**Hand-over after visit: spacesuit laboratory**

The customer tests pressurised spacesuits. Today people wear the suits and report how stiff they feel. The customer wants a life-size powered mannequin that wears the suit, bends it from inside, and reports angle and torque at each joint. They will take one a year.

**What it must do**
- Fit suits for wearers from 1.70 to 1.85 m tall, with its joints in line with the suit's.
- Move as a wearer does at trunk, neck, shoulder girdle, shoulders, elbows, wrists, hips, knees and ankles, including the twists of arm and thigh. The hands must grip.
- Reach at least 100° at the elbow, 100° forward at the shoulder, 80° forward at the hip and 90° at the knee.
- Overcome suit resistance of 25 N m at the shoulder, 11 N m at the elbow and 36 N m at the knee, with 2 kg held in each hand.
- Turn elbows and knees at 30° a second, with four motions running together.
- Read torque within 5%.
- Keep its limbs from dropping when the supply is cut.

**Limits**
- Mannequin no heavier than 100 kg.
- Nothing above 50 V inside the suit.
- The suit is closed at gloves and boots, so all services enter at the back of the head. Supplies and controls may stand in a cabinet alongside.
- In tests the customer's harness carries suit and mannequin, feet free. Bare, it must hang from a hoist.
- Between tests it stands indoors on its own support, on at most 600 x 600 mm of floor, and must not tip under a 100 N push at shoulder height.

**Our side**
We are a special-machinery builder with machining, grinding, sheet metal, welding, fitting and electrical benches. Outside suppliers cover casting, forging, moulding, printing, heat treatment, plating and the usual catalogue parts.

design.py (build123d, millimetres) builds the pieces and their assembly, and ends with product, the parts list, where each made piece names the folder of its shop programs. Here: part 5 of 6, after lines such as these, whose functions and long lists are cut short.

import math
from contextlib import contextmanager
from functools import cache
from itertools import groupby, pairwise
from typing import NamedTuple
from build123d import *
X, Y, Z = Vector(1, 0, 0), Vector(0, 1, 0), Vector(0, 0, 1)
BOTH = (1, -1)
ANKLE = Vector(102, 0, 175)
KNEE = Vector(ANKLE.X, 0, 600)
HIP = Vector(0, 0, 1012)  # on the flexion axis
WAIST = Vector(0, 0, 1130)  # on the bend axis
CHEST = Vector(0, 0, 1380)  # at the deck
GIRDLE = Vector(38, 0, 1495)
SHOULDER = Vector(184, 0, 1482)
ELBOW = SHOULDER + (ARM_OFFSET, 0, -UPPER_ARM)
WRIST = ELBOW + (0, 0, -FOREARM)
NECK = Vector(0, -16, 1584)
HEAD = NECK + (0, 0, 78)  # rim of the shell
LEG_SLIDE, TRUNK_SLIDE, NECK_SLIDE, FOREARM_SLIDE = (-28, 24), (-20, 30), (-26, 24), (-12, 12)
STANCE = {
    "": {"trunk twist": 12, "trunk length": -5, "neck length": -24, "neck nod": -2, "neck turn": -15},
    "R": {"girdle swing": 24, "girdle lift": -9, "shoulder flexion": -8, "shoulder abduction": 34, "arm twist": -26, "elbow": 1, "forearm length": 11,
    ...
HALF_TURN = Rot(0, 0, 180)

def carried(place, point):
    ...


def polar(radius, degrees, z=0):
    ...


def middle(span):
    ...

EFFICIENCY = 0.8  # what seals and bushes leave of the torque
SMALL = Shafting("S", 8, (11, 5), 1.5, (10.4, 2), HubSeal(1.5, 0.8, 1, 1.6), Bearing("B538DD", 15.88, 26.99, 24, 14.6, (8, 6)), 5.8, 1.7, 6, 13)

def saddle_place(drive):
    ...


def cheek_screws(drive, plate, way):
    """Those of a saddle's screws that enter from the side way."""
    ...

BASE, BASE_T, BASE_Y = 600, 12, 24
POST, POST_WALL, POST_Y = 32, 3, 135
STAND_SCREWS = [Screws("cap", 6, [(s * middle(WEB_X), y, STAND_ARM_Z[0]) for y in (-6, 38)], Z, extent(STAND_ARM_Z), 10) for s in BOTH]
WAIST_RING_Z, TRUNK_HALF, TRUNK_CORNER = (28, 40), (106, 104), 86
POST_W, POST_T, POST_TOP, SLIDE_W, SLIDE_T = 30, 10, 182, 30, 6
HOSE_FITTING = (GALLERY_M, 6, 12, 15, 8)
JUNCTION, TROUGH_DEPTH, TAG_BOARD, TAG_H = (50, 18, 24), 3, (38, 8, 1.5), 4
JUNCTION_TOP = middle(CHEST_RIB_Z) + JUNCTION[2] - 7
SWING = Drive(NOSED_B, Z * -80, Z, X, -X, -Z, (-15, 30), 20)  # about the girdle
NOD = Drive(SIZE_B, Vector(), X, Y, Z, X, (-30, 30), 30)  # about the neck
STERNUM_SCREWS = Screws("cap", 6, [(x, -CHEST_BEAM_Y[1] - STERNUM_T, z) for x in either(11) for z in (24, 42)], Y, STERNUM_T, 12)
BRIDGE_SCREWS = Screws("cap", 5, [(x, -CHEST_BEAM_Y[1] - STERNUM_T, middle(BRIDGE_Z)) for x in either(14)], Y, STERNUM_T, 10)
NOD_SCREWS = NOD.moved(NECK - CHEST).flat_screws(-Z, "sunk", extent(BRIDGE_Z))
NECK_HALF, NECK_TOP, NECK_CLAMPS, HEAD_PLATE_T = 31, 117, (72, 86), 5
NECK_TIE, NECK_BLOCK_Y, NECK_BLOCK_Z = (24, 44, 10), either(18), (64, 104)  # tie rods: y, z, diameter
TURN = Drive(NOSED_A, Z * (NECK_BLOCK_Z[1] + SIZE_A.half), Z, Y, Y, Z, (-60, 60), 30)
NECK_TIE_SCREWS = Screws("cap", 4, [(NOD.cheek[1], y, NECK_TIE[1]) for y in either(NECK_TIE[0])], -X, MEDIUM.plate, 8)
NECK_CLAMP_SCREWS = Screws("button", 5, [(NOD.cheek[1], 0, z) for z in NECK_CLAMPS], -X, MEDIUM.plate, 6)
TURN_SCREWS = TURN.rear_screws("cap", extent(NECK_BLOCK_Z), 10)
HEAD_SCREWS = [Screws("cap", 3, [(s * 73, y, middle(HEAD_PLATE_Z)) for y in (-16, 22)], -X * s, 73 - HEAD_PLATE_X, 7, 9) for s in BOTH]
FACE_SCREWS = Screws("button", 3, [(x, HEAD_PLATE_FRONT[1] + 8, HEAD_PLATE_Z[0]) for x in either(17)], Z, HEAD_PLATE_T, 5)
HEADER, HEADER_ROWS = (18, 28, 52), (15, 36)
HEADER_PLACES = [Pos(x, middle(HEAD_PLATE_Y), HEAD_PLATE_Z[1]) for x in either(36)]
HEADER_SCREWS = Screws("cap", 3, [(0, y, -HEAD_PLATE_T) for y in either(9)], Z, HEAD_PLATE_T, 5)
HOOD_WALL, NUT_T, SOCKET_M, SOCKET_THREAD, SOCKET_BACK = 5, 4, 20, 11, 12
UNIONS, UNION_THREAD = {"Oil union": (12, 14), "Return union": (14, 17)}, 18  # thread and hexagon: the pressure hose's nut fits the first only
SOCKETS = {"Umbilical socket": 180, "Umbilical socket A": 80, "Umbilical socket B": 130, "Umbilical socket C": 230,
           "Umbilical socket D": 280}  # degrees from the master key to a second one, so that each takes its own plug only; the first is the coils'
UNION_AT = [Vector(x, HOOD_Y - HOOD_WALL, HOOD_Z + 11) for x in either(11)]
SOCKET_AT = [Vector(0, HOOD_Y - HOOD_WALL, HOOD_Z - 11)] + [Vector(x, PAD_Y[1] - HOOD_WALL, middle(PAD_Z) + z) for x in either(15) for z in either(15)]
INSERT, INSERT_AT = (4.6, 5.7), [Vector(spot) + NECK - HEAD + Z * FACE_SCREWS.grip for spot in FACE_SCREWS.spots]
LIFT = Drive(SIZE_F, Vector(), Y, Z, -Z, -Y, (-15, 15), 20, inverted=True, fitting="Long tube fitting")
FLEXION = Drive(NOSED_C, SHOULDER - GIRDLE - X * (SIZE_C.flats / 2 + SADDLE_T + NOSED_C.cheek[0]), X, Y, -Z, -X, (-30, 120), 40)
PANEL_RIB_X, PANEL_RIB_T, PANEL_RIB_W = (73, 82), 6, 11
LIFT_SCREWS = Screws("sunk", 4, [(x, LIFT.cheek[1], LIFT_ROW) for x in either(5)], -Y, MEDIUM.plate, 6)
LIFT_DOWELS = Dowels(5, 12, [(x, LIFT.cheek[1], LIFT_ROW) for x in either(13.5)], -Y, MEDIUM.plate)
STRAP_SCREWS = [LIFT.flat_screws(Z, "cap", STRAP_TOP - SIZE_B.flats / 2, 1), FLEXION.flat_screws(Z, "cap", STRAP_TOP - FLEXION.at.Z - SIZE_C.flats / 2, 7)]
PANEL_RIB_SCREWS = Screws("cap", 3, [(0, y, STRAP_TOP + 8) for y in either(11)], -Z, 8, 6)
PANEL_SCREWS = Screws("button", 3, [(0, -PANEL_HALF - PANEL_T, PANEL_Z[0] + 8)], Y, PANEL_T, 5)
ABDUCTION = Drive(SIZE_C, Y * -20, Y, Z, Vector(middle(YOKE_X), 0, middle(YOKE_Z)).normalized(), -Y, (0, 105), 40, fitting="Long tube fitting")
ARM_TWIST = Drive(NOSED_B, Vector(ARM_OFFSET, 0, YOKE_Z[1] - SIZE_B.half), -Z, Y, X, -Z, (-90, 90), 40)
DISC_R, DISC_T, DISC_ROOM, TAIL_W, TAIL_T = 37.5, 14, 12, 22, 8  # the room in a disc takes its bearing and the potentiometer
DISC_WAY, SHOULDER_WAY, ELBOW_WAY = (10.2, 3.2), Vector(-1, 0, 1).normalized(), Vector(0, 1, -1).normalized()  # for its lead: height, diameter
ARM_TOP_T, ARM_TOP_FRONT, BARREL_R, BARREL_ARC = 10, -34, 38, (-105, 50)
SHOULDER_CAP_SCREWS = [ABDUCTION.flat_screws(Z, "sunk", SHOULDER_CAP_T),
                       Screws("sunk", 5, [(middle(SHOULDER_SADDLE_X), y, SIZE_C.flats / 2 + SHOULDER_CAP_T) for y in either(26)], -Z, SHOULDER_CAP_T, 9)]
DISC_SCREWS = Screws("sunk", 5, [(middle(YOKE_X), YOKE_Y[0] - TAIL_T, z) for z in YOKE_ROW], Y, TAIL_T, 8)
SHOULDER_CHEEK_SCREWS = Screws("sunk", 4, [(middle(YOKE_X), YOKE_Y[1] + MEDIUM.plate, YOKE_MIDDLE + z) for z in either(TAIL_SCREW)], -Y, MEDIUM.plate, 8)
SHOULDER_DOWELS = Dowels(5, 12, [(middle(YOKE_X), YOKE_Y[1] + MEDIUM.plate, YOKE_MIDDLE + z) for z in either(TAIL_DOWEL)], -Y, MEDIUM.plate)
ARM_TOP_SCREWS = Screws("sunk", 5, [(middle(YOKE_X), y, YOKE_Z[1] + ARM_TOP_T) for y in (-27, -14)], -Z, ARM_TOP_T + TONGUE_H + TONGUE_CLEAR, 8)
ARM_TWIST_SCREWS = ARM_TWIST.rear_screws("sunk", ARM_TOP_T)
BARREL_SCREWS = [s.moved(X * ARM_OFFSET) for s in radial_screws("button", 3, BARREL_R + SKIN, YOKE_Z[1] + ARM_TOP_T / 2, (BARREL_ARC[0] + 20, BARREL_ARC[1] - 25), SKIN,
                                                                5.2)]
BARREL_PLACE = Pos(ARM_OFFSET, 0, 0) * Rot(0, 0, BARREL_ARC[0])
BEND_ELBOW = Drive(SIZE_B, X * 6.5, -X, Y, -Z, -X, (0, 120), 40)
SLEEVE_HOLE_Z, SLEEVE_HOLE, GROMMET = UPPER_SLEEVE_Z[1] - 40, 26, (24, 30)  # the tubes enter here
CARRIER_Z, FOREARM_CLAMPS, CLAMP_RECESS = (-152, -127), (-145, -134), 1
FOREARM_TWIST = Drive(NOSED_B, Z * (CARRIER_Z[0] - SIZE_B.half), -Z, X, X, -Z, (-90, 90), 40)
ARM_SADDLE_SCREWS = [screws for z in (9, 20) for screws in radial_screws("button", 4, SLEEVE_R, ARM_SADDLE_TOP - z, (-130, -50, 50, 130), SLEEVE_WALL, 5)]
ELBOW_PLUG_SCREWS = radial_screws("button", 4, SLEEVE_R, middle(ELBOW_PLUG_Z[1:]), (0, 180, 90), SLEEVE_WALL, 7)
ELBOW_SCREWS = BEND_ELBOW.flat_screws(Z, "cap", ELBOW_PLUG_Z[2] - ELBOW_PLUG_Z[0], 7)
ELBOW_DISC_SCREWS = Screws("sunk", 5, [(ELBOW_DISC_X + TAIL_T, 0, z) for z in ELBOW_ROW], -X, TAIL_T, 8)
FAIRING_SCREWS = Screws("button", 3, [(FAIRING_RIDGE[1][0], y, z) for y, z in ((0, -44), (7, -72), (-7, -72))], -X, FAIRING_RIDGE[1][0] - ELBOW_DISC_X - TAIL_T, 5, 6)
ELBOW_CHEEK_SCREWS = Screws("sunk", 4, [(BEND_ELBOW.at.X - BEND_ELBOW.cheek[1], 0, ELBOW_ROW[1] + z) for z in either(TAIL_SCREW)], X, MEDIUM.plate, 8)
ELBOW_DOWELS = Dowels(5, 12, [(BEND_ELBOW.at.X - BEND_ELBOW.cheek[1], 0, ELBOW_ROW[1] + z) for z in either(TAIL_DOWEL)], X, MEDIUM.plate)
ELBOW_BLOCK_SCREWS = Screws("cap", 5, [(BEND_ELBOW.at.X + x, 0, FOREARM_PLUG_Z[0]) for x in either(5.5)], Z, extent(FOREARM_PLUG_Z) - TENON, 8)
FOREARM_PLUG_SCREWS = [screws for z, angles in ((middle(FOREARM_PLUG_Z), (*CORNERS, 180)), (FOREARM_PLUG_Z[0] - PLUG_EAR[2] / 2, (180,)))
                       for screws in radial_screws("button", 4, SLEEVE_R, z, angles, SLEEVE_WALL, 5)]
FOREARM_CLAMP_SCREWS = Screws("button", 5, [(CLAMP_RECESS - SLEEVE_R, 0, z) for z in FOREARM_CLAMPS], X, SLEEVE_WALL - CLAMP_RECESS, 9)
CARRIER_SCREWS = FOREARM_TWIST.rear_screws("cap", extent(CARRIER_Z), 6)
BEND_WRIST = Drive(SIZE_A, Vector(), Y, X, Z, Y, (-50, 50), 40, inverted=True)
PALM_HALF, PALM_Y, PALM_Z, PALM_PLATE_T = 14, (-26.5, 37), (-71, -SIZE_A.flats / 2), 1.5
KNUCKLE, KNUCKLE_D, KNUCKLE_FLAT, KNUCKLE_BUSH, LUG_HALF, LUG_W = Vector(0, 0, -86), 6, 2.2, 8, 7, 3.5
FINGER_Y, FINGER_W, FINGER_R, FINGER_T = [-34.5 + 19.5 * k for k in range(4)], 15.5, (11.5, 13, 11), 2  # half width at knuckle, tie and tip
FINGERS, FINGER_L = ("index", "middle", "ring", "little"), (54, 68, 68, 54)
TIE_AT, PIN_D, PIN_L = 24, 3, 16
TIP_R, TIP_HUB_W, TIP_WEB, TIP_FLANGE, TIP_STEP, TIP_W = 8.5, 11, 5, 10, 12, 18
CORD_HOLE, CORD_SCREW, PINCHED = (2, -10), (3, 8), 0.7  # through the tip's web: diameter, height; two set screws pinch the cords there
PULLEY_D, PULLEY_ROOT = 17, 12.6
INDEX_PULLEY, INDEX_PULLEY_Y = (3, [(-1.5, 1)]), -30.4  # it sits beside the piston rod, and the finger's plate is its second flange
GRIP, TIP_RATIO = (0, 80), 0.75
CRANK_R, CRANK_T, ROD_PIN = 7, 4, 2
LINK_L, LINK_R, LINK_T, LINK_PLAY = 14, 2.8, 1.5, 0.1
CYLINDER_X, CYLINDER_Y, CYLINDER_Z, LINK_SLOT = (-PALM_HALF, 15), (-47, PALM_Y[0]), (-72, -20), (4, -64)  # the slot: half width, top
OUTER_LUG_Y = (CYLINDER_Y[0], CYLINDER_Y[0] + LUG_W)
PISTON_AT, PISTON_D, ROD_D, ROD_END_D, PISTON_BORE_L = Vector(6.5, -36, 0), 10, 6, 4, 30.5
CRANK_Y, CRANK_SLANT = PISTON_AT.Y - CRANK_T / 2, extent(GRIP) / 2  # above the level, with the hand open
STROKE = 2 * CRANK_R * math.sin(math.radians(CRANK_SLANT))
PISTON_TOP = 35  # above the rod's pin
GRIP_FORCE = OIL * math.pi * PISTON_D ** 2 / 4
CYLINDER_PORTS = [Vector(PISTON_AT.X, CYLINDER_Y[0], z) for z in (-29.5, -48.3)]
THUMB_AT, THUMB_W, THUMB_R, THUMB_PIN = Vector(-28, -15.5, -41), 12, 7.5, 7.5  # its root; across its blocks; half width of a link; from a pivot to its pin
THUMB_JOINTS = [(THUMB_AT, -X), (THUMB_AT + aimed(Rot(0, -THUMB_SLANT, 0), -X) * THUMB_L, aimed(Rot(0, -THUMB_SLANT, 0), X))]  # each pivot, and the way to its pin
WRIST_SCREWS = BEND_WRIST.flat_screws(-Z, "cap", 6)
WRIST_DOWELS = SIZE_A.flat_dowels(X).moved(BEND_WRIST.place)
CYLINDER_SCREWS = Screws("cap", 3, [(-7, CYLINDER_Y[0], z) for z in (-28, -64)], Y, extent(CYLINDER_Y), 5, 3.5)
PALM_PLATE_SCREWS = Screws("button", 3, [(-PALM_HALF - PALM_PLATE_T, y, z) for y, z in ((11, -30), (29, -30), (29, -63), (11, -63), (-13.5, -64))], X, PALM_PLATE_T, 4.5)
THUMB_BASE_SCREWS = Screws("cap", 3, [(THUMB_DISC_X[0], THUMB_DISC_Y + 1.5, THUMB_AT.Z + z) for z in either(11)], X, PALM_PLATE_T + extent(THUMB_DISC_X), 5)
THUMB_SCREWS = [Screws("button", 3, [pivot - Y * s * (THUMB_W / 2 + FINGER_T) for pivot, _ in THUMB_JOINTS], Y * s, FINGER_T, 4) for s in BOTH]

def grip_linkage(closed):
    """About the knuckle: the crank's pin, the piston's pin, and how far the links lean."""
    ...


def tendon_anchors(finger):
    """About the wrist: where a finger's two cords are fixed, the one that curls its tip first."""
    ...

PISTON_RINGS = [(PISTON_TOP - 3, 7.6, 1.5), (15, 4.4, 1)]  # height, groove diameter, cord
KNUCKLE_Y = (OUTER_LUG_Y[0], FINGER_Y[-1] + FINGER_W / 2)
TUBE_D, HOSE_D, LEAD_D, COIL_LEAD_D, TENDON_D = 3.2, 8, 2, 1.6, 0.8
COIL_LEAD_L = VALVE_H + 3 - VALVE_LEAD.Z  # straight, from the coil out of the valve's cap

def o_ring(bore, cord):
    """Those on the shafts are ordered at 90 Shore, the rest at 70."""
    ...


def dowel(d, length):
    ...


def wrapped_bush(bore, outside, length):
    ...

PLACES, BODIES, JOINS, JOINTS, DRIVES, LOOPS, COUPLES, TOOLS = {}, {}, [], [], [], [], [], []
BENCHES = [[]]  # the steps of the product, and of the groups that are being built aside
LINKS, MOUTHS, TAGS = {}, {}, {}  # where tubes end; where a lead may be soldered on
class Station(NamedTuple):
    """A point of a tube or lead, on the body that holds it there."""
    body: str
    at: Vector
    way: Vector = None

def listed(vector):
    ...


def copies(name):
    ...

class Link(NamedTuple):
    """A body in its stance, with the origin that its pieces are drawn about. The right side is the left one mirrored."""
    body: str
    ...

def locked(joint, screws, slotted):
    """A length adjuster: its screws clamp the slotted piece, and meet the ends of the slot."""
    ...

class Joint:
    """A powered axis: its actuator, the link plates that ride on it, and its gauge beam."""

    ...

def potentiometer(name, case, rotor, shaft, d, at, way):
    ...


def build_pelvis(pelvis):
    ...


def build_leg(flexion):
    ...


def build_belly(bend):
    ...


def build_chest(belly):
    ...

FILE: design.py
def build_shoulder(swing):
    girdle = swing.child
    swing.plate("Girdle saddle", 1, saddle_place(SWING))
    swing.beam()
    lift = Joint("girdle lift", girdle, "collar", LIFT)
    collar = lift.child
    flexion = Joint("shoulder flexion", collar, "shoulder", FLEXION)
    rear = lift.plate("Lift cheek", -1, HALF_TURN)
    girdle.fasten(LIFT_SCREWS.moved(HALF_TURN))
    girdle.pin([rear], [LIFT_DOWELS.moved(HALF_TURN)])
    with collar.aside("collar unit", Y, 45):
        lift.actuator()
        collar.put("Collar strap")
        flexion.actuator(-Z)
        collar.fasten(*STRAP_SCREWS)
    front = lift.plate("Lift cheek")
    girdle.fasten(LIFT_SCREWS)
    girdle.pin([front], [LIFT_DOWELS])
    lift.beam()
    return flexion


def build_arm(flexion):
    collar, shoulder = flexion.case, flexion.child.about(SHOULDER)
    flexion.plate("Shoulder saddle", 1, Pos(SHOULDER - GIRDLE))
    flexion.beam()
    abduction = Joint("shoulder abduction", shoulder, "arm yoke", ABDUCTION)
    with shoulder.aside("shoulder block", X):
        abduction.actuator()
        shoulder.put("Shoulder cap")
        shoulder.fasten(SHOULDER_CAP_SCREWS[0])
    shoulder.fasten(SHOULDER_CAP_SCREWS[1])
    yoke = abduction.child
    abduction.disc("Shoulder disc")
    cheek = abduction.plate("Shoulder cheek")
    abduction.beam()
    twist = Joint("arm twist", yoke, "upper arm", ARM_TWIST)
    with yoke.aside("arm barrel", -Z, 70):
        twist.actuator()
        yoke.put("Arm top")
        yoke.put("Shoulder yoke", -Z, travel=50)
        yoke.fasten(ARM_TWIST_SCREWS, ARM_TOP_SCREWS)
        yoke.put("Barrel cover" if yoke.side == "L" else "Barrel cover right", polar(1, middle(BARREL_ARC)), BARREL_PLACE, 50)
        yoke.fasten(*BARREL_SCREWS)
    yoke.fasten(DISC_SCREWS, SHOULDER_CHEEK_SCREWS)
    yoke.pin([cheek], [SHOULDER_DOWELS])
    if collar.side == "L":
        for x in PANEL_RIB_X:
            collar.put("Panel rib", Z, Pos(x, 0, 0), 160)
            collar.fasten(PANEL_RIB_SCREWS.moved(X * x))
        collar.put("Chest panel", Z, travel=170)
        collar.fasten(*[s.moved(X * x) for x in PANEL_RIB_X for s in PANEL_SCREWS.both_sides()])

    arm = twist.child.about(ELBOW)
    twist.plate("Arm saddle", 1, Pos(ELBOW - SHOULDER))
    twist.beam()
    arm.put("Upper arm sleeve", -Z)
    arm.fasten(*ARM_SADDLE_SCREWS)
    arm.put("Grommet", Y, Pos(0, 0, SLEEVE_HOLE_Z), 12)
    elbow = Joint("elbow", arm, "forearm", BEND_ELBOW)
    with arm.aside("elbow unit", -Z):
        elbow.actuator()
        arm.put("Elbow plug")
        arm.fasten(ELBOW_SCREWS)
    arm.fasten(*ELBOW_PLUG_SCREWS)
    forearm = elbow.child
    elbow.disc("Elbow disc")
    cheek = elbow.plate("Elbow cheek")
    elbow.beam()
    with forearm.aside("forearm root", -Z, 55):
        forearm.put("Elbow block")
        forearm.put("Forearm plug", -Z)
        forearm.fasten(ELBOW_BLOCK_SCREWS)
    forearm.fasten(ELBOW_DISC_SCREWS, ELBOW_CHEEK_SCREWS)
    forearm.pin([cheek], [ELBOW_DOWELS])
    sleeve = forearm.put("Forearm sleeve", -Z)
    forearm.fasten(*FOREARM_PLUG_SCREWS)
    if forearm.side == "L":
        forearm.put("Elbow fairing", X)
        forearm.fasten(FAIRING_SCREWS)
    carrier, adjuster = forearm.slide("forearm length", "lower forearm", Z * CARRIER_Z[1], -Z, FOREARM_SLIDE)
    twist = Joint("forearm twist", carrier, "wrist yoke", FOREARM_TWIST)
    with carrier.aside("forearm unit", -Z, 60):
        twist.actuator()
        carrier.put("Twist carrier")
        carrier.fasten(CARRIER_SCREWS)
    locked(adjuster, carrier.fasten(FOREARM_CLAMP_SCREWS), sleeve)
    twist.plate("Saddle", 1, saddle_place(FOREARM_TWIST))
    twist.beam()
    wrist = Joint("wrist", twist.child.about(WRIST), "hand", BEND_WRIST)
    wrist.plate("Wrist cheek", -1, HALF_TURN)
    twist.child.fasten(cheek_screws(FOREARM_TWIST, SMALL.plate, -Y))
    with wrist.child.aside("hand unit", Y, 80):
        build_hand(wrist)
    wrist.plate("Wrist cheek")
    twist.child.fasten(cheek_screws(FOREARM_TWIST, SMALL.plate, Y))
    wrist.beam()


def build_hand(wrist):
    hand = wrist.child
    closed = STANCE[hand.side]["grip"]
    fingers = hand.joined("grip", "fingers", "hinge", KNUCKLE, Y, GRIP, closed).about(WRIST + KNUCKLE)
    crank_pin, pin, _ = grip_linkage(0)
    _, moved, lean = grip_linkage(closed)
    travel, pin = pin.Z - moved.Z, pin + KNUCKLE
    ram = hand.joined("grip piston", "piston", "slide", pin, -Z, (0, STROKE), travel)
    ram_joint = JOINTS[-1]
    link = fingers.joined("grip link", "links", "hinge", crank_pin, Y, [grip_linkage(a)[2] - a for a in GRIP[::-1]], lean - closed)
    wrist.actuator()
    with hand.aside("palm unit", -Z, 30):
        palm = hand.put("Palm", -Z)
        JOINS.extend([name, palm, "press"] for name in hand.put_at(dowel(*WRIST_DOWELS[:2]), WRIST_DOWELS.spots, Z, 11))
    hand.fasten(WRIST_SCREWS, reach=70)

    def knuckle_bush(lug, y):
        JOINS.append([hand.put(wrapped_bush(KNUCKLE_D, KNUCKLE_BUSH, LUG_W), -Y, Plane(KNUCKLE + Y * y, z_dir=Y).location, 12), lug, "press"])

    knuckle_bush(palm, PALM_Y[0])
    with hand.aside("grip cylinder unit", -Y):
        cylinder = hand.put("Grip cylinder")
        knuckle_bush(cylinder, OUTER_LUG_Y[0])
        with ram.aside("piston unit", Z, 75):
            piston = ram.put("Grip piston", Z, Pos(pin))
            rings = [ram.put(o_ring(groove, cord), Z if z > PISTON_TOP / 2 else -Z, Pos(pin + Z * z)) for z, groove, cord in PISTON_RINGS]
            ram_joint["holds_by"] = [rings[0], cylinder]  # by locked oil, like the vanes
        with fingers.aside("crank unit", -Z):
            crank = fingers.put("Grip crank", Y, Pos(0, CRANK_Y, 0))
            fingers.gauges("grip", crank, [Plane((3 * s, PISTON_AT.Y, -TIE_AT / 2), x_dir=-Y, z_dir=X * s).location for s in BOTH])
        links = [link.put("Grip link", -Z, Pos(crank_pin + Z * LINK_L + Y * s * ((CRANK_T + LINK_T) / 2 + LINK_PLAY)), 50) for s in BOTH]
        pins = link.put_at(dowel(ROD_PIN, 8), [crank_pin - Y * 4 + Z * z for z in (LINK_L, 0)], Y, 20)
        JOINS.extend([p, plate, "press"] for p in pins for plate in links)
        hand.put_at("Cylinder plug", [PISTON_AT + Z * CYLINDER_Z[1]], Z)
        hand.plumb("grip", "Tube fitting", CYLINDER_PORTS, -Y)
    hand.fasten(CYLINDER_SCREWS)

    def finger_pin(plates, y, z):
        name = fingers.put_at(dowel(PIN_D, PIN_L), [Vector(0, y + PIN_L / 2, z)], -Y, PIN_L + 1)[0]
        JOINS.extend([name, plate, "press"] for plate in plates)

    for name, y, length in zip(FINGERS, FINGER_Y, FINGER_L):
        pivot = Vector(0, y, -length)
        tip = fingers.joined(f"{name} tip", f"{name} fingertip", "hinge", pivot, Y, [TIP_RATIO * a for a in GRIP], TIP_RATIO * closed)
        plate = "Finger plate long" if length == max(FINGER_L) else "Finger plate short"
        with fingers.aside(f"{name} finger", -Z, 50):
            tip.put("Fingertip", Z, Pos(pivot))
            for s in BOTH:
                tip.put_at("Set screw M3x8", [pivot + (s * (CORD_SCREW[1] + PINCHED / 2), 0, CORD_HOLE[1])], X * s, 10)
            pair = [fingers.put(plate, Y * s, Pos(0, y + s * (FINGER_W - FINGER_T) / 2, 0)) for s in BOTH]
            for z in (-length, -TIE_AT)[:1 + (name != "index")]:
                finger_pin(pair, y, z)
        if name == "index":  # its tie pin passes through the crank
            finger_pin(pair, y, -TIE_AT)
        COUPLES.append({"follows": fingers.named(f"{name} tip"), "drive": hand.named("grip"), "ratio": TIP_RATIO, "cable": True})
        pulley, pulley_y = ("Index pulley", INDEX_PULLEY_Y) if name == "index" else ("Tendon pulley", y)
        fingers.put(pulley, X, Pos(0, pulley_y, 0) * Rot(90, 0, 0))
    shaft = fingers.put("Knuckle shaft", -Y, Plane(Y * KNUCKLE_Y[0], x_dir=-X, z_dir=Y).location, 85)
    JOINS.append([shaft, pair[0], "glue"])  # retaining compound in the last plate keeps it from walking out
    potentiometer("grip", hand.about(WRIST + KNUCKLE), fingers, shaft, SMALL.pot, Y * PALM_Y[1], Y)
    hand.put("Palm plate", -X)
    hand.put("Thumb base", -X)
    hand.fasten(PALM_PLATE_SCREWS, THUMB_BASE_SCREWS)
    links = [hand.put("Thumb link", Y * s, Pos(0, THUMB_AT.Y + s * (THUMB_W + FINGER_T) / 2, 0), 10) for s in BOTH]
    hand.fasten(*[screws._replace(spots=screws.spots[:1]) for screws in THUMB_SCREWS])
    hand.put("Thumb tip", -X)
    hand.fasten(*[screws._replace(spots=screws.spots[1:]) for screws in THUMB_SCREWS])
    pins = hand.put_at(dowel(PIN_D, PIN_L), [pivot + way * THUMB_PIN + Y * PIN_L / 2 for pivot, way in THUMB_JOINTS], -Y, PIN_L + 1)
    JOINS.extend([name, plate, "press"] for name in pins for plate in links)
    LOOPS.append({"between": [link.body, ram.body], "at": listed(ram.point(pin)), "axis": listed(hand.way(Y))})
    DRIVES.append({"joint": hand.named("grip piston"), "by": [cylinder, piston], "rated": round(EFFICIENCY * GRIP_FORCE), "peak": round(GRIP_FORCE), "speed": 4.5})
    TOOLS.append({"on": palm, "at": listed(hand.point(KNUCKLE)), "payload_kg": 2})


def build_neck(chest):
    nod = Joint("neck nod", chest.about(NECK), "neck", NOD)
    with chest.aside("breast frame", Z, 190):
        nod.actuator()
        chest.put("Bridge", -Z)
        chest.fasten(NOD_SCREWS)
        chest.put("Sternum", -Y)
        chest.put("Spine plate", Y, HALF_TURN)
        chest.fasten(*BRIDGE_SCREWS.both_sides())
    chest.fasten(*STERNUM_SCREWS.both_sides())
    neck = nod.child
    cheek = nod.plate("Neck cheek")
    nod.plate("Neck cheek", -1, HALF_TURN)
    for s in BOTH:
        neck.put("Neck tie", Y * s, Pos(0, s * NECK_TIE[0], NECK_TIE[1]) * Rot(0, 90, 0))
    neck.fasten(*NECK_TIE_SCREWS.both_sides())
    nod.beam()
    upper, adjuster = neck.slide("neck length", "upper neck", Z * NECK_CLAMPS[0], Z, NECK_SLIDE)
    turn = Joint("neck turn", upper, "head", TURN)
    with upper.aside("neck unit", Z, 70):
        turn.actuator()
        upper.put("Neck block", -Z)
        upper.fasten(TURN_SCREWS)
    locked(adjuster, upper.fasten(*NECK_CLAMP_SCREWS.both_sides()), cheek)
    turn.plate("Head plate")
    turn.beam()
    for number, place in enumerate(HEADER_PLACES):
        with turn.child.aside(f"header {number + 1}", Z):
            turn.child.put("Oil header", Z, place)
            turn.child.plumb(f"header {number + 1} inlet", "Hose fitting", [carried(place, Z * HEADER[2])], Z)
            for name, way in (("front", -Y), ("back", Y)):
                turn.child.plumb(f"header {number + 1} {name}", "Hose fitting", [carried(place, way * HEADER[1] / 2 + Z * z) for z in HEADER_ROWS], way)
        turn.child.fasten(HEADER_SCREWS.moved(place))
    head = turn.child.about(HEAD)
    with head.aside("head unit", Z, 110):
        head.put("Head shell")
        for name, spot in zip((*UNIONS, *SOCKETS), UNION_AT + SOCKET_AT):
            BENCHES[-1].append({"put": [head.copy(name, Plane(spot, x_dir=X, z_dir=-Y).location)],
                                "path": [listed(head.way(-Y) * spot.Y), listed(head.way(-Z) * (spot.Z + 30))]})
            head.put_at(f"Lock nut M{UNIONS[name][0] if name in UNIONS else SOCKET_M}", [spot + Y * HOOD_WALL], Y)
        MOUTHS["Oil union"] = [head.station(spot - Y * HOSE_FITTING[3], Y) for spot in UNION_AT]
    turn.child.fasten(*HEAD_SCREWS)
    with head.aside("face unit", -Y, 70):
        face = head.put("Face section")
        # the inserts are set with heat, and their knurl holds them
        JOINS.extend([insert, face, "press"] for insert in head.step([head.copy("Threaded insert", Pos(spot)) for spot in INSERT_AT], -Z, 40))
    turn.child.fasten(FACE_SCREWS, reach=75)


def build():
    stand = LINKS["frame"] = Link("frame")
    pelvis = stand.about(HIP)
    base = stand.put("Stand base")
    post = stand.put("Stand post", Z, Pos(0, POST_Y, BASE_T))
    JOINS.extend([[post, base, "weld"], [pelvis.put("Stand arm"), post, "weld"]])  # fillet welds
    with pelvis.aside("dummy", -Y, 420):
        bend, hips = build_pelvis(pelvis)
        for hip in hips:
            build_leg(hip)
        chest, swings = build_chest(build_belly(bend))
        for flexion in [build_shoulder(swing) for swing in swings]:
            build_arm(flexion)
        build_neck(chest)
    pelvis.fasten(*STAND_SCREWS)


# ---------------------------------------------------------------- tubes, hoses and leads
CREAM, AMBER, TAN, RED = "#e9e0cc plastic", "#e2cb9c plastic", "#c9a57c plastic", "#ad1f2b plastic"
DATUMS = {HIP: ("frame", "hip", "hip yoke"), KNEE: ("thigh", "lower thigh", "shank", "shin"), ANKLE: ("ankle", "foot"), WAIST: ("waist", "belly"),
          CHEST: ("rib cage", "chest"), NECK: ("neck", "upper neck"), HEAD: ("head",), GIRDLE: ("girdle", "collar"), SHOULDER: ("shoulder", "arm yoke"),
          ELBOW: ("upper arm", "forearm", "lower forearm"), WRIST: ("wrist yoke", "hand", "piston", "fingers")}
LANES = sorted(((i + j / 2, j * math.sqrt(3) / 2) for i in range(-2, 3) for j in range(-2, 3)), key=lambda p: (round(math.hypot(*p), 3), math.atan2(*p)))
WRAP = "wrap"  # spiral wrap begins or ends at the point before
WRAP_D, WRAP_PITCH, WRAP_PROUD = 7, 8.5, 1.6


class Branch(NamedTuple):
    """What leaves a loom at the point before, and its own way to its fittings or solder tags."""
    to: str
    points: list = ()


def pad_socket(row):
    """The first two points of a loom that starts in the upper (1) or lower socket of its side."""
    x, y, z = SOCKET_AT[-1 if row > 0 else -2] - Y * SOCKET_BACK
    return ("head", x, y, z), ("head", x + 2, y - 12, z - 1)


def through_rim(body, drive, way):
    """The last points of a lead that goes in by the hole in a disc's rim."""
    return [(body, *(drive.along(-drive.cheek[0] - DISC_WAY[0]) + way * r)) for r in (DISC_R + 4, DISC_R, 16, 14)]


SHOULDER_RIM, ELBOW_RIM = through_rim("arm yoke", ABDUCTION, SHOULDER_WAY), through_rim("forearm", BEND_ELBOW, ELBOW_WAY)
HOOD_SOCKET = (SOCKET_AT[0].Y - SOCKET_BACK, SOCKET_AT[0].Z)
TAG_TOP = (-TRUNK_HALF[1] - SLIDE_T - JUNCTION[1] / 2, JUNCTION_TOP - TROUGH_DEPTH + TAG_BOARD[2] + TAG_H)

# A point of a loom is a body and a place on it, from its datum, with x toward the loom's own side.
# Each has the slack for all the joints that it passes at the ends of their ranges together, at full stature.
RIGHT_GIRDLE_TUBES = [
    ("belly", 128, -44, 125), ("rib cage", 132, -28, -15), ("chest", 116, -10, 22),
    Branch("girdle swing", [("chest", 100, 0, 42)]),
    ("chest", 104, 32, 52), ("collar", 44, 60, -30),
    Branch("girdle lift", [("collar", 20, 55, 40), ("collar", 6, 24, 68)]),
    ("collar", 58, 67, -14),
    Branch("shoulder flexion")]
RIGHT_CHEST_TUBES = [
    ("chest", 90, -96, 45), ("chest", 76, -74, 92), ("collar", 28, -50, 24), ("collar", 24, -27, 57), ("collar", 39, 19, 63), ("collar", 78, 50, 30)]
LEFT_CHEST_TUBES = [
    ("rib cage", 146, 19, -30), ("chest", 114, 59, 25),
    Branch("girdle swing"),
    ("collar", 38, 57, -44),
    Branch("girdle lift", [("collar", 20, 25, 61)]),
    ("collar", 39, 55, 0), ("collar", 78, 50, 20),
    Branch("shoulder flexion", [("collar", 141, 102, -36)])]
ARM_TUBES = [
    ("shoulder", -28, 55, 18),
    Branch("shoulder abduction", [("shoulder", 9, 24, 63)]),
    ("arm yoke", 41, 53, -11), ("arm yoke", 57, 71, -51),
    Branch("arm twist"),
    ("upper arm", 5, 71, 176), ("upper arm", -1, 35, 148), ("upper arm", -11, 14, 116), ("upper arm", -17, 18, 53),
    Branch("elbow", [("upper arm", -29, 23, 30), ("upper arm", -36, 55, 13)]),
    ("upper arm", -21, 28, -1), ("forearm", -11, 30, -57), ("forearm", 0, 22, -98), ("forearm", 32, 0, -135), ("lower forearm", 31, 0, -143),
    ("lower forearm", 39, 0, -160),
    Branch("forearm twist", [("lower forearm", 41, 0, -178), ("lower forearm", 73, 0, -267)]),
    Branch("wrist")]
LEFT_GRIP_TUBES = [
    Branch("grip")]
RIGHT_GRIP_TUBES = [
    Branch("grip", [("lower forearm", 93, -45, -187), ("hand", -19, -125, 16), ("hand", -27, -105, -38)])]
RIGHT_FLANK_TUBES = [
    ("belly", 127, 14, 81), ("hip", 145, -4, 77),
    Branch("hip abduction")]
RIGHT_HIP_TUBES = [
    ("belly", 55, 121, 15), ("frame", 63, 96, 68),
    Branch("hip flexion")]
LEFT_HIP_TUBES = [
    ("frame", 126, 3, 89),
    Branch("hip abduction"),
    ("frame", 114, 59, 52),
    Branch("hip flexion")]
LEG_TUBES = [
    ("hip", 108, 67, 9), ("hip yoke", 133, 59, -48), ("hip yoke", 158, 41, -111),
    Branch("thigh twist"),
    ("hip yoke", 154, 20, -145), ("thigh", 41, 28, 222), ("thigh", 12, 30, 159), ("lower thigh", 8, 28, 109),
    Branch("knee"),
    ("lower thigh", 29, 31, 69), ("lower thigh", 42, 31, 6), ("shank", 31, 33, -57), ("shank", 6, 13, -121), ("shin", -1, -14, -195), ("shin", 0, -19, -290),
    Branch("ankle pitch", [("shin", -3, 8, -335), ("shin", -4, 21, -370), ("shin", -7, 28, -375), ("shin", 0, 55, -398)]),
    ("shin", -4, -24, -365),
    Branch("ankle roll")]
TRUNK_TUBES = [
    ("belly", 19, 139, 191), ("belly", 16, 133, 176),
    Branch("trunk twist", [("belly", 24, 103, 167)]),
    ("belly", 23, 103, 122),
    Branch("trunk lean", [("belly", -6, 60, 50), ("belly", -46, 38, 36)]),
    Branch("trunk bend", [("belly", 24, 48, 29), ("belly", 25, 52, 26), ("belly", 17, 68, 15)])]
NECK_TUBES = [
    ("rib cage", 45, 121, -22), ("chest", 36, 88, 80), ("chest", -30, 78, 162),
    Branch("neck nod"),
    ("neck", -5, 49, 52),
    Branch("neck turn")]
RIGHT_NECK_LEADS = [
    *pad_socket(-1), ("head", 34, 42, 28), ("head", 46, 14, 14), ("neck", 43, -3, 4), ("neck", 48, -42, -12), ("chest", 40, -96, 163),
    ("chest", 64, -106, 107), ("chest", 79, -79, 103),
    Branch("trunk twist gauge", [("chest", 93, -63, 53), ("chest", 101, -78, 25), ("chest", 43, 13, 12)]),
    Branch("girdle swing potentiometer", [("chest", 80, -52, 47)]),
    Branch("girdle swing gauge", [("girdle", 35, -36, -23), ("girdle", -2, -19, -34)]),
    Branch("girdle lift potentiometer", [("girdle", 28, -38, -4)]),
    Branch("shoulder flexion potentiometer", [("collar", 42, -31, -9)]),
    ("collar", 61, -31, 39),
    Branch("girdle lift gauge", [("collar", 56, 20, 46)]),
    Branch("shoulder abduction potentiometer", [("shoulder", -56, -50, 30), *SHOULDER_RIM]),
    ("collar", 102, -15, 54), ("shoulder", 18, 6, 83), ("shoulder", 28, 14, 62), ("shoulder", 8, 47, 59),
    Branch("shoulder flexion gauge")]
LEFT_NECK_LEADS = [
    *pad_socket(-1), ("head", 32, 42, 22), ("neck", 44, 18, 20), ("neck", 52, -24, 2), ("chest", 62, -44, 172), ("collar", 28, -8, 54), ("collar", 24, 31, 41),
    Branch("girdle lift potentiometer", [("collar", 38, -21, -4)]),
    Branch("girdle lift gauge"),
    Branch("girdle swing gauge", [("collar", 22, 12, -32)]),
    Branch("girdle swing potentiometer", [("chest", 89, 21, 47)]),
    Branch("shoulder flexion potentiometer"),
    ("collar", 54, 49, 22), ("collar", 92, 40, 27),
    Branch("shoulder flexion gauge", [("shoulder", -23, 27, 14)]),
    Branch("shoulder abduction potentiometer", [("shoulder", -30, 10, 66), ("shoulder", -32, -40, 62), *SHOULDER_RIM]),
    ("collar", 108, 44, -10), ("collar", 92, 40, -62), ("collar", 74, 22, -118), ("collar", 96, 14, -186), ("collar", 140, 30, -130), ("shoulder", -18, 52, -50),
    ("shoulder", -16, 47, -6)]
ARM_LEADS = [
    ("shoulder", 5, 41, 2),
    Branch("shoulder abduction gauge"),
    ("arm yoke", 12, 50, -31),
    Branch("arm twist potentiometer", [("arm yoke", 32, 18, -45)]),
    ("arm yoke", 11, 50, -93), ("upper arm", -6, 45, 158), ("upper arm", 1, 35, 145),
    Branch("arm twist gauge", [("upper arm", 4, 27, 139)]),
    ("upper arm", -2, -12, 99),
    Branch("elbow potentiometer", [("upper arm", -8, 16, 64), ("upper arm", -16, 28, 31), ("upper arm", 16, 42, 18), ("upper arm", 35, 48, -8), *ELBOW_RIM]),
    ("upper arm", -10, -33, 57), ("upper arm", -22, -36, 10),
    Branch("elbow gauge"),
    ("forearm", -17, -26, -43), ("forearm", -2, -29, -95),
    Branch("forearm twist potentiometer"),
    ("lower forearm", 0, -33, -149), ("lower forearm", 4, -36, -194),
    Branch("forearm twist gauge", [("wrist yoke", -37, -10, 33)]),
    ("wrist yoke", -21, -45, 30),
    Branch("wrist potentiometer"),
    Branch("wrist gauge", [("wrist yoke", -26, 27, 6)]),
    ("hand", -17, -32, -13),
    Branch("grip potentiometer", [("hand", -31, 9, -30)]),
    Branch("grip gauge")]
RIGHT_FLANK_LEADS = [
    *pad_socket(1), ("head", 45, 34, 54), WRAP, ("head", 54, -6, 38), ("chest", 46, -34, 262), ("chest", 72, -49, 222), ("chest", 70, -81, 181),
    ("chest", 45, -98, 173), ("chest", 25, -100, 158), ("chest", 25, -100, 115), ("chest", 50, -106, 48), ("chest", 78, -116, -50), ("belly", 72, -133, 152), ("belly", 106, -133, 112),
    Branch("trunk twist potentiometer", [("belly", 31, -61, 181)]),
    Branch("trunk lean gauge", [("belly", 26, -101, 87)]),
    ("belly", 121, -92, 104), WRAP,
    Branch("trunk lean potentiometer", [("belly", 16, 47, 61)]),
    ("belly", 131, -53, 68), ("waist", 129, -52, -7),
    Branch("trunk bend potentiometer"),
    Branch("trunk bend gauge", [("waist", -2, -73, -15)]),
    ("frame", 93, -31, 67),
    Branch("left hip abduction potentiometer", [("frame", 68, -65, 33), ("frame", 40, -77, 24), ("frame", -40, -76, 22), ("frame", -78, -66, 8)]),
    Branch("hip flexion potentiometer", [("frame", 2, 61, 40)]),
    Branch("hip flexion gauge", [("hip", 94, -76, -1)]),
    Branch("hip abduction gauge", [("hip", 92, 8, 48), ("hip", 112, 48, 36), ("hip yoke", 126, 61, -4)]),
    ("hip", 112, -9, 47), ("hip", 145, -23, 51), ("hip", 130, -55, 24),
    Branch("hip abduction potentiometer")]
LEFT_FLANK_LEADS = [
    *pad_socket(1),
    Branch("neck turn gauge", [("head", 12, 37, 79), ("head", 10, 27, 94)]),
    ("head", 27, 45, 57),
    Branch("neck turn potentiometer", [("upper neck", 14, 29, 61), ("upper neck", 5, 11, 60)]),
    Branch("neck nod potentiometer", [("neck", 4, 52, 60), ("neck", -14, 62, -8), ("neck", -44, 34, -24)]),
    Branch("neck nod gauge", [("neck", 22, 56, 50), ("neck", 30, 60, -6), ("neck", 44, 30, -12)]),
    ("head", 45, -7, 39), WRAP, ("chest", 30, -62, 270), ("chest", 44, -82, 225), ("chest", 62, -84, 180), ("chest", 62, -88, 110), ("chest", 62, -100, 40), ("chest", 80, -108, -25),
    ("belly", 124, -58, 165), ("belly", 128, -44, 112), ("belly", 130, -12, 92), ("belly", 134, 16, 120), ("belly", 140, -10, 150), ("belly", 142, -44, 128), ("belly", 132, -58, 70),
    ("belly", 122, -38, 5), ("frame", 116, -27, 75), WRAP,
    Branch("hip flexion potentiometer", [("frame", 8, 72, 28)]),
    Branch("hip flexion gauge", [("hip", 93, -66, -9)]),
    Branch("hip abduction gauge", [("hip", 92, 8, 48), ("hip", 112, 48, 36), ("hip yoke", 126, 61, -4)]),
    ("hip", 129, -48, 41), ("hip", 130, -56, 22)]
LEG_LEADS = [
    ("hip yoke", 138, -53, -8),
    ("hip yoke", 105, -55, -46),
    Branch("thigh twist potentiometer", [("hip yoke", 102, -3, -93)]),
    ("hip yoke", 118, -54, -99), ("hip yoke", 93, -52, -125), ("hip yoke", 56, -18, -145), ("thigh", -48, 14, 238),
    Branch("thigh twist gauge", [("thigh", -20, 23, 201)]),
    ("thigh", -25, 32, 167), ("lower thigh", -26, 36, 73),
    Branch("knee potentiometer"),
    Branch("knee gauge", [("lower thigh", 45, 41, -12)]),
    ("lower thigh", -43, 30, 7), ("shank", -29, 35, -54), ("shank", -9, 22, -120), ("shin", -8, 19, -260), ("shin", -11, 20, -366),
    Branch("ankle pitch potentiometer"),
    Branch("ankle pitch gauge", [("shin", 14, 43, -422)]),
    ("ankle", -35, 33, 9),
    Branch("ankle roll gauge", [("ankle", -21, 2, -32)]),
    Branch("ankle roll potentiometer", [("foot", -36, -44, -40), ("foot", -38, -97, -47)])]
FRONT_COIL_LEADS = [
    ("rib cage", 12, *TAG_TOP), ("rib cage", 15, -119, 16), ("rib cage", 31, -120, 25), ("rib cage", 47, -121, 9), ("belly", 52, -116, 190)]

BACK_COIL_LEADS = [
    ("head", 4, *HOOD_SOCKET), ("head", 5, 113, 109), ("head", 8, 108, 98), ("head", 17, 105, 85), WRAP, ("head", 39, 111, 53), ("head", 44, 116, 0),
    ("chest", 45, 127, 191), ("chest", 68, 162, 111), ("chest", 30, 154, 78), ("chest", 7, 154, 102), ("chest", 29, 160, 126), ("chest", 60, 159, 106), ("chest", 52, 130, 25),
    ("rib cage", 54, 117, -25), WRAP, ("belly", 56, 115, 190)]

# The slack loops between the valves and a loom: how many tubes lie side by side in each, and its way.
RIGHT_GIRDLE_LOOPS = [
    (2, [("belly", 41, -128, 46), ("belly", 48, -140, 4), ("belly", 88, -128, -33), ("belly", 126, -85, -3), ("belly", 124, -66, 70)]),
    (2, [("belly", 70, -130, 38), ("belly", 86, -130, -4), ("belly", 116, -110, -14), ("belly", 133, -85, 22), ("belly", 132, -62, 75)]),
    (2, [("belly", 50, -135, 68), ("belly", 82, -140, 27), ("belly", 116, -120, 8), ("belly", 139, -88, 38), ("belly", 138, -62, 85)])]
RIGHT_ARM_LOOPS = [
    (4, [("belly", 58, -130, 98), ("belly", 84, -148, 140), ("rib cage", 88, -130, -32)]),
    (2, [("belly", 84, -126, 100), ("belly", 116, -114, 126), ("belly", 118, -110, 172), ("rib cage", 110, -112, -28)]),
    (6, [("belly", 42, -128, 132), ("belly", 26, -146, 90), ("belly", 50, -158, 58), ("belly", 86, -156, 100), ("belly", 108, -142, 168), ("rib cage", 102, -128, -24)])]
LEFT_ARM_LOOPS = [
    (2, [("belly", 23, -125, 50), ("belly", -20, -140, 66), ("belly", -12, -140, 122), ("belly", 62, -124, 178), ("belly", 140, -66, 176)]),
    (2, [("belly", 82, -128, 42), ("belly", 116, -116, 6), ("belly", 152, -76, 40), ("belly", 156, -30, 125)]),
    (2, [("belly", 40, -130, 97), ("belly", 71, -134, 159), ("belly", 146, -96, 229), ("belly", 170, -44, 220), ("belly", 160, -6, 196)]),
    (2, [("belly", 85, -125, 98), ("belly", 137, -100, 139), ("belly", 177, -60, 188), ("belly", 172, -16, 204)]),
    (2, [("belly", 31, -128, 131), ("belly", 81, -140, 168), ("belly", 166, -92, 201), ("belly", 185, -48, 170), ("belly", 166, -2, 166)]),
    (2, [("belly", 80, -132, 92), ("belly", 120, -115, 78), ("belly", 152, -75, 120), ("belly", 154, -20, 170)]),
    (2, [("belly", 27, -130, 112), ("belly", 32, -148, 62), ("belly", 78, -146, 84), ("belly", 124, -108, 160), ("belly", 150, -34, 190)]),
    (2, [("belly", 88, -128, 148), ("belly", 132, -104, 190), ("belly", 166, -70, 152), ("belly", 164, -16, 140)]),
    (2, [("belly", 56, -130, 180), ("belly", 104, -124, 196), ("belly", 140, -92, 130), ("belly", 170, -48, 108), ("belly", 170, -2, 150)])]
RIGHT_LEG_LOOPS = [
    (2, [("belly", 40, 128, 70), ("belly", 24, 146, 104), ("belly", 6, 140, 70), ("belly", 34, 128, 36)]),
    (8, [("belly", 62, 136, 102), ("belly", 62, 160, 172), ("belly", 30, 172, 194), ("belly", 16, 168, 125), ("belly", 42, 144, 52)])]
RIGHT_FLANK_LOOPS = [
    (2, [("belly", 78, 125, 125), ("belly", 105, 76, 139)])]
LEFT_LEG_LOOPS = [
    (2, [("belly", 62, 130, 45), ("belly", 128, 90, 62), ("belly", 152, 14, 40)]),
    (2, [("belly", 95, 125, 72), ("belly", 146, 55, 100), ("belly", 158, -36, 84), ("belly", 146, -62, 28)]),
    (2, [("belly", 62, 136, 100), ("belly", 122, 100, 150), ("belly", 150, 14, 166), ("belly", 152, -48, 146), ("belly", 142, -66, 84), ("belly", 152, -28, 8)]),
    (2, [("belly", 100, 125, 88), ("belly", 146, 60, 68), ("belly", 166, -14, 92), ("belly", 158, -66, 44), ("belly", 140, -40, -4)]),
    (2, [("belly", 56, 140, 130), ("belly", 116, 112, 186), ("belly", 156, 34, 170), ("belly", 164, -30, 116), ("belly", 160, -20, 36)]),
    (2, [("belly", 95, 130, 126), ("belly", 140, 74, 160), ("belly", 152, 0, 126), ("belly", 144, -72, 96), ("belly", 116, -84, 20), ("belly", 122, -42, -8)])]
TRUNK_LOOPS = [
    (6, [("belly", 73, 139, 189)])]
NECK_LOOPS = [
    (4, [("belly", 56, 134, 116), ("belly", 44, 158, 72), ("belly", 16, 164, 96), ("belly", 28, 146, 170)])]
HOSES = [  # those to the manifolds have 150 of slack for stature and neck: the front ones cross over under the crown, the back ones behind the spine
    (("Oil union", 0), [("head", 0, 74, 142), ("head", -6, 34, 174), ("head", -18, 22, 178)], ("header 1 inlet", 0)),
    (("Oil union", 1), [("head", -5, 80, 131), ("head", 0, 41, 178), ("head", 17, 20, 181)], ("header 2 inlet", 0)),
    (("header 2 front", 0), [("head", 33, -60, 119), ("head", 13, -68, 148), ("head", -31, -39, 147), ("head", -46, -42, 96), ("head", -30, -54, 50),
                             ("chest", -38, -66, 280), WRAP, ("chest", -58, -62, 232), ("chest", -62, -72, 190), ("chest", -40, -84, 160), ("chest", -30, -86, 115),
                             ("chest", -62, -86, 55), ("chest", -75, -65, 2), WRAP, ("rib cage", -69, -71, -24)], ("bank 2", 1)),
    (("header 1 front", 0), [("head", -35, -58, 113), ("head", -17, -67, 137), ("head", 24, -44, 145), ("head", 50, -51, 91), ("head", 36, -56, 52),
                             ("chest", 7, -80, 282), WRAP, ("chest", 1, -91, 233), ("chest", 44, -110, 186), ("chest", 2, -102, 104), ("chest", -34, -98, 45),
                             ("chest", -60, -70, 14), WRAP, ("rib cage", -57, -77, -12)], ("bank 2", 0)),
    (("header 2 front", 1), [("head", 26, -60, 141), ("head", 2, -51, 163), ("head", -31, -30, 161), ("head", -52, -34, 109), ("head", -46, -42, 62),
                             ("chest", -42, -52, 278), WRAP, ("chest", -74, -60, 236), ("chest", -72, -78, 200), ("chest", -36, -91, 188), ("chest", 20, -82, 187),
                             ("chest", 46, -76, 158), ("chest", 48, -82, 90), ("chest", 52, -82, 15), WRAP, ("rib cage", 66, -62, -22)], ("bank 1", 1)),
    (("header 1 front", 1), [("head", -26, -61, 141), ("head", 2, -52, 170), ("head", 34, -21, 160), ("head", 57, -31, 108), ("head", 44, -42, 61),
                             ("chest", 14, -68, 280), WRAP, ("chest", 22, -92, 228), ("chest", 50, -96, 184), ("chest", 52, -98, 107), ("chest", 46, -98, 45),
                             ("chest", 40, -86, 12), WRAP, ("rib cage", 57, -70, -22)], ("bank 1", 0)),
    (("header 1 back", 0), [("head", -43, 52, 76), ("head", -36, 60, 44), ("head", -34, 52, 15), ("chest", 17, 111, 197), ("chest", 95, 113, 148),
                            ("chest", 5, 120, 77), ("chest", -52, 101, 46), ("rib cage", -56, 76, -16)], ("bank 3", 0)),
    (("header 2 back", 1), [("head", 32, 56, 98), ("head", 25, 57, 74), ("head", 1, 30, 22), ("chest", 61, 89, 191), ("chest", 101, 110, 128),
                            ("chest", 20, 106, 78), ("chest", -50, 90, 36), ("rib cage", -67, 67, -10)], ("bank 3", 1)),
    (("header 1 back", 1), [("head", -29, 57, 91), ("head", -29, 49, 53), ("head", -35, 34, 6), ("chest", -56, 94, 183), ("chest", -97, 121, 143),
                            ("chest", -21, 133, 77), ("chest", 44, 90, 36), ("rib cage", 59, 77, -9)], ("bank 4", 0)),
    (("header 2 back", 0), [("head", 39, 57, 78), ("head", 35, 60, 45), ("head", 33, 50, 25), ("chest", -17, 110, 189), ("chest", -65, 133, 140),
                            ("chest", -1, 134, 84), ("chest", 59, 104, 52), ("rib cage", 68, 70, -17)], ("bank 4", 1))]
JUNCTION_CABLE = [
    ("head", 0, *HOOD_SOCKET), ("head", 4, 91, 114), ("head", -7, 54, 88), ("head", -35, 34, 55), ("head", -36, -20, 28), ("chest", -28, -58, 250), ("chest", -19, -70, 205), WRAP,
    ("chest", 2, -79, 173), ("chest", 29, -86, 150), ("chest", 36, -86, 100), ("chest", 6, -110, 56), WRAP, ("rib cage", 0, -118, 20), ("rib cage", 0, *TAG_TOP)]
TUBE_LOOMS = [  # side, valve bank, slack loops, loom
    ("R", 2, RIGHT_GIRDLE_LOOPS, RIGHT_GIRDLE_TUBES),
    ("R", 2, RIGHT_ARM_LOOPS, RIGHT_CHEST_TUBES + ARM_TUBES + RIGHT_GRIP_TUBES),
    ("L", 1, LEFT_ARM_LOOPS, LEFT_CHEST_TUBES + ARM_TUBES + LEFT_GRIP_TUBES),
    ("R", 3, RIGHT_LEG_LOOPS, RIGHT_HIP_TUBES + LEG_TUBES),
    ("R", 3, RIGHT_FLANK_LOOPS, RIGHT_FLANK_TUBES),
    ("L", 4, LEFT_LEG_LOOPS, LEFT_HIP_TUBES + LEG_TUBES),
    ("R", 3, TRUNK_LOOPS, TRUNK_TUBES),
    ("L", 4, NECK_LOOPS, NECK_TUBES)]
LEAD_LOOMS = [
    ("R", LEAD_D, RED, RIGHT_NECK_LEADS + ARM_LEADS),
    ("L", LEAD_D, RED, LEFT_NECK_LEADS + ARM_LEADS),
    ("R", LEAD_D, RED, RIGHT_FLANK_LEADS + LEG_LEADS),
    ("L", LEAD_D, RED, LEFT_FLANK_LEADS + LEG_LEADS),
    ("L", COIL_LEAD_D, CREAM, FRONT_COIL_LEADS + [Branch("coils 1")]),
    ("R", COIL_LEAD_D, CREAM, FRONT_COIL_LEADS + [Branch("coils 2")]),
    ("R", COIL_LEAD_D, CREAM, BACK_COIL_LEADS + [Branch("coils 3")]),
    ("L", COIL_LEAD_D, CREAM, BACK_COIL_LEADS + [Branch("coils 4")])]


def own(names, side, name):
    """A side's own entry, or else the trunk's."""
    return names.get(Link("", side).named(name)) or names.get(name)


def located(side, points):
    stations = []
    for body, *at in (p for p in points if type(p) is tuple):
        link = own(LINKS, side, body)
        link = (link if link.side else link.toward(side)).about(next(datum for datum, bodies in DATUMS.items() if body in bodies))
        stations.append(Station(link.body, link.point(Vector(*at))))
    return stations


def smoothed(stations):
    """Each station without a way gets that of the circle through it and its neighbours."""
    result = []
    for k, here in enumerate(stations):
        chords = [b.at - a.at for a, b in zip(stations, stations[1:])][max(k - 1, 0):k + 1]
        result.append(here if here.way is not None else here._replace(way=sum((c / c.dot(c) for c in chords), Vector()).normalized()))
    return result


def in_lane(stations, lane, d):
    """The same way, side by side with the other lanes of a bundle."""
    last = stations[0].way
    across = last.cross(Vector(1, 2, 3)).normalized()
    for body, at, way in stations:
        across, last = across - (last + way) * across.dot(way) / (1 + last.dot(way)), way
        yield Station(body, at + (across * lane[0] + way.cross(across) * lane[1]) * d, way)


def leaving(mouth):
    return mouth._replace(way=-mouth.way)


def strands(side, loom, d):
    """Every tube or lead of a loom; those that go furthest lie in its middle."""
    trunk, passed, runs = smoothed(located(side, loom)), 0, []
    for entry in loom:
        passed += type(entry) is tuple
        if isinstance(entry, Branch):
            points = located(side, entry.points)
            before = (trunk[:passed] + points)[-1].at
            ends = own(MOUTHS, side, entry.to) or [min(own(TAGS, side, entry.to), key=lambda tag: (tag.at - tag.way * 10 - before).length)]
            for end in ends:
                beside = (2 * end.at - ends[0].at - ends[-1].at).normalized() * d / 2 if len(ends) == 2 else Vector()
                inside = [end._replace(at=end.at + end.way * COIL_LEAD_L)] * entry.to.startswith("coils")
                runs.append((passed, [p._replace(at=p.at + beside) for p in points] + [end, *inside]))
    return [[*in_lane(trunk[:passed], lane, d), *rest] for lane, (passed, rest) in zip(LANES[len(runs) - 1::-1], runs)]


def looped(side, loops):
    for count, points in loops:
        stations = located(side, points)
        stations = smoothed(stations) if len(stations) > 1 else [stations[0]._replace(way=Z)]
        yield from ([s._replace(way=None) for s in in_lane(stations, lane, TUBE_D)] for lane in LANES[:count])


def in_wrap(loom, stations):
    """Those of a loom's stations that lie in its wrap."""
    marks = [sum(type(p) is tuple for p in loom[:k]) for k, entry in enumerate(loom) if entry is WRAP]
    return stations[marks[0] - 1:marks[1]] if marks else []


def spirals(stations, d):
    """The wrap of a hose or loom of this diameter, quarter turn by quarter turn."""
    for body, stretch in groupby(stations, lambda s: s.body):
        spans = [(a, b, (b.at - a.at).length / 3) for a, b in pairwise(stretch)]
        if spans:
            path = Wire([Edge.make_bezier(a.at, a.at + a.way * third, b.at - b.way * third, b.at) for a, b, third in spans])
            quarters = round(4 * path.length / WRAP_PITCH)
            core = [Station(body, path.position_at(k / quarters), path.tangent_at(k / quarters)) for k in range(quarters + 1)]
            sides = [list(in_lane(core, lane, (d - WRAP_D) / 2 + WRAP_PROUD)) for lane in ((1, 0), (0, 1), (-1, 0), (0, -1))]
            yield WRAP_D, CREAM, [sides[k % 4][k]._replace(way=None) for k in range(quarters + 1)]


def tendons(side):
    """Two cords for each finger cross from the knuckle's pulley to the fingertip's drums, so that the tip curls as the finger does.

    Neither lifts off: the return cord, which unwinds from the pulley, takes a whole turn round it, and both go a quarter turn and more round the drums.
    """
    pulley, drum = (PULLEY_ROOT + TENDON_D) / 2, TIP_R + TENDON_D / 2

    def lying(link, centre, radius, s, degrees):
        """On a wheel, from its side s downward."""
        out = polar(1, degrees)
        return link.station(centre + Vector(s * out.X, 0, -out.Y) * radius, Vector(-s * out.Y, 0, -out.X))

    for finger, (name, y, length) in enumerate(zip(FINGERS, FINGER_Y, FINGER_L)):
        hand, fingers, tip = (own(LINKS, side, body).about(WRIST + KNUCKLE) for body in ("hand", "fingers", f"{name} fingertip"))
        for s, anchor in zip(BOTH, tendon_anchors(finger)):
            wound = [(hand, -5), (fingers, 10)] if s > 0 else [*[(hand, a) for a in (-5, 60, 120, 180, 240)], (fingers, 325), (fingers, 370)]
            lanes = [anchor.Y + TENDON_D * (s < 0) * min(max(a, 0), 325) / 325 for _, a in wound]
            pivot = Vector(0, lanes[-1], -length)
            yield [hand.station(anchor - KNUCKLE, -Z),
                   *[lying(link, Y * lane, pulley, s, a) for lane, (link, a) in zip(lanes, wound)],
                   Station(fingers.body, fingers.point(Vector(s * (PIN_D + TENDON_D) / 2, lanes[-1], -TIE_AT))),
                   *[lying(fingers, pivot, drum, -s, a) for a in (-14, 40)[:1 + (s < 0)]],
                   lying(tip, pivot, drum, -s, 55),
                   lying(tip, Vector(0, y + math.copysign(TIP_WEB + TENDON_D, lanes[-1] - y) / 2, -length), -CORD_HOLE[1] - 0.6, -s, 90)]


def cables():
    runs = [(TENDON_D, "stainless steel", run) for side in "LR" for run in tendons(side)]
    ports = {bank: iter(MOUTHS[f"valves {bank}"]) for bank in (1, 2, 3, 4)}
    for side, bank, loops, loom in TUBE_LOOMS:
        for k, (loop, run) in enumerate(zip(looped(side, loops), strands(side, loom, TUBE_D), strict=True)):
            runs.append((TUBE_D, (AMBER, CREAM)[k % 2], [leaving(next(ports[bank])), *loop, *run]))
    for side, d, colour, loom in LEAD_LOOMS:
        runs += [(d, colour, run) for run in strands(side, loom, d)]
        if sleeve := in_wrap(loom, smoothed(located(side, loom))):
            runs += [(5 * d + 0.5, TAN, sleeve), *spirals(sleeve, 5 * d + 0.5)]
    for (source, outlet), points, (sink, inlet) in HOSES:
        hose = smoothed([leaving(MOUTHS[source][outlet]), *located("L", points), MOUTHS[sink][inlet]])
        runs += [(HOSE_D, TAN if WRAP in points else CREAM, hose), *spirals(in_wrap(points, hose[1:]), HOSE_D)]
    junction = smoothed(located("L", JUNCTION_CABLE))
    runs += [(HOSE_D, RED, junction), *spirals(in_wrap(JUNCTION_CABLE, junction), HOSE_D)]
    return [{"d": d, "finish": finish, "through": [[s.body, listed(s.at), listed(s.way)] for s in smoothed(run)]} for d, finish, run in runs]


def show():
    def both(**angles):
        return {f"{side} {name.replace('_', ' ')}": angle for name, angle in angles.items() for side in ("left", "right")}

    steps = [
        {**both(shoulder_abduction=50, elbow=70, arm_twist=35, girdle_lift=7, grip_piston=8), "neck turn": 40, "trunk twist": -25},
        {**both(shoulder_abduction=-8, shoulder_flexion=75, elbow=25, forearm_twist=70, wrist=-30, girdle_swing=-12), "neck turn": -20, "neck nod": 15,
         "trunk bend": 18},
        {**both(shoulder_abduction=10, shoulder_flexion=20, elbow=80, grip_piston=8), "trunk lean": 10,
         "right hip flexion": 55, "right hip abduction": 12, "right thigh twist": 15, "right knee": 55, "right ankle pitch": 15, "right ankle roll": 10},
        {**both(shoulder_abduction=30, elbow=30), "trunk lean": -10,
         "left hip flexion": 45, "left hip abduction": 22, "left thigh twist": 20, "left knee": 40, "left ankle pitch": 15, "left ankle roll": -10}]
    stance = {joint["name"]: 0 for joint in JOINTS if not joint["name"].endswith(("grip", "link", "tip"))}
    return [{"move": stance | step, "seconds": 1.3} for step in (*steps, {})]


if __name__ == "__main__":
    build()
    assembly = Compound(children=[
        *copies("Actuator housing A"),  # Actuator housing A
        *copies("Actuator cover A"),  # Actuator cover A
        *copies("Vane shaft A"),  # Vane shaft A
        *copies("Vane seal A"),  # Vane seal A
        *copies("Seal core A"),  # Seal core A
        *copies("Abutment seal A"),  # Abutment seal A
        *copies("Abutment A"),  # Abutment A
        *copies("Gauge beam S"),  # Gauge beam S
        *copies("Actuator housing B"),  # Actuator housing B
        *copies("Actuator cover B"),  # Actuator cover B
        *copies("Vane shaft B"),  # Vane shaft B
        *copies("Vane seal B"),  # Vane seal B
        *copies("Seal core B"),  # Seal core B
        *copies("Abutment seal B"),  # Abutment seal B
        *copies("Abutment B"),  # Abutment B
        *copies("Gauge beam M"),  # Gauge beam M
        *copies("Actuator housing C"),  # Actuator housing C
        *copies("Actuator cover C"),  # Actuator cover C
        *copies("Vane shaft C"),  # Vane shaft C
        *copies("Vane seal C"),  # Vane seal C
        *copies("Seal core C"),  # Seal core C
        *copies("Abutment seal C"),  # Abutment seal C
        *copies("Abutment C"),  # Abutment C
        *copies("Actuator housing D"),  # Actuator housing D
        *copies("Actuator cover D"),  # Actuator cover D
        *copies("Vane shaft D"),  # Vane shaft D
        *copies("Vane seal D"),  # Vane seal D
        *copies("Seal core D"),  # Seal core D
        *copies("Abutment seal D"),  # Abutment seal D
        *copies("Abutment D"),  # Abutment D
        *copies("Gauge beam L"),  # Gauge beam L
        *copies("Actuator housing E"),  # Actuator housing E
        *copies("Threaded cover E"),  # Threaded cover E
        *copies("Vane shaft E"),  # Vane shaft E
        *copies("Vane seal E"),  # Vane seal E
        *copies("Seal core E"),  # Seal core E
        *copies("Abutment seal E"),  # Abutment seal E
        *copies("Abutment E"),  # Abutment E
        *copies("Gauge beam L inset"),  # Gauge beam L inset
        *copies("Actuator housing F"),  # Actuator housing F
        *copies("Vane shaft F"),  # Vane shaft F
        *copies("Vane seal F"),  # Vane seal F
        *copies("Seal core F"),  # Seal core F
        *copies("Abutment seal F"),  # Abutment seal F
        *copies("Abutment F"),  # Abutment F
        *copies("Actuator housing G"),  # Actuator housing G
        *copies("Vane shaft G"),  # Vane shaft G
        *copies("Vane seal G"),  # Vane seal G
        *copies("Seal core G"),  # Seal core G
        *copies("Abutment seal G"),  # Abutment seal G
        *copies("Abutment G"),  # Abutment G
        *copies("Actuator housing K"),  # Actuator housing K
        *copies("Actuator cover K"),  # Actuator cover K
        *copies("Vane shaft K left"),  # Vane shaft K left
        *copies("Vane shaft K right"),  # Vane shaft K right
        *copies("Gauge beam K"),  # Gauge beam K
        *copies("Threaded cover A"),  # Threaded cover A
        *copies("Vane shaft A long"),  # Vane shaft A long
        *copies("Gauge beam S inset"),  # Gauge beam S inset
        *copies("Threaded cover B"),  # Threaded cover B
        *copies("Vane shaft B long"),  # Vane shaft B long
        *copies("Gauge beam M inset"),  # Gauge beam M inset
        *copies("Threaded cover C"),  # Threaded cover C
        *copies("Vane shaft C long"),  # Vane shaft C long
        *copies("Threaded cover T"),  # Threaded cover T
        *copies("Gauge beam T inset"),  # Gauge beam T inset
        *copies("Actuator housing R"),  # Actuator housing R
        *copies("Threaded cover R"),  # Threaded cover R
        *copies("Vane shaft R"),  # Vane shaft R
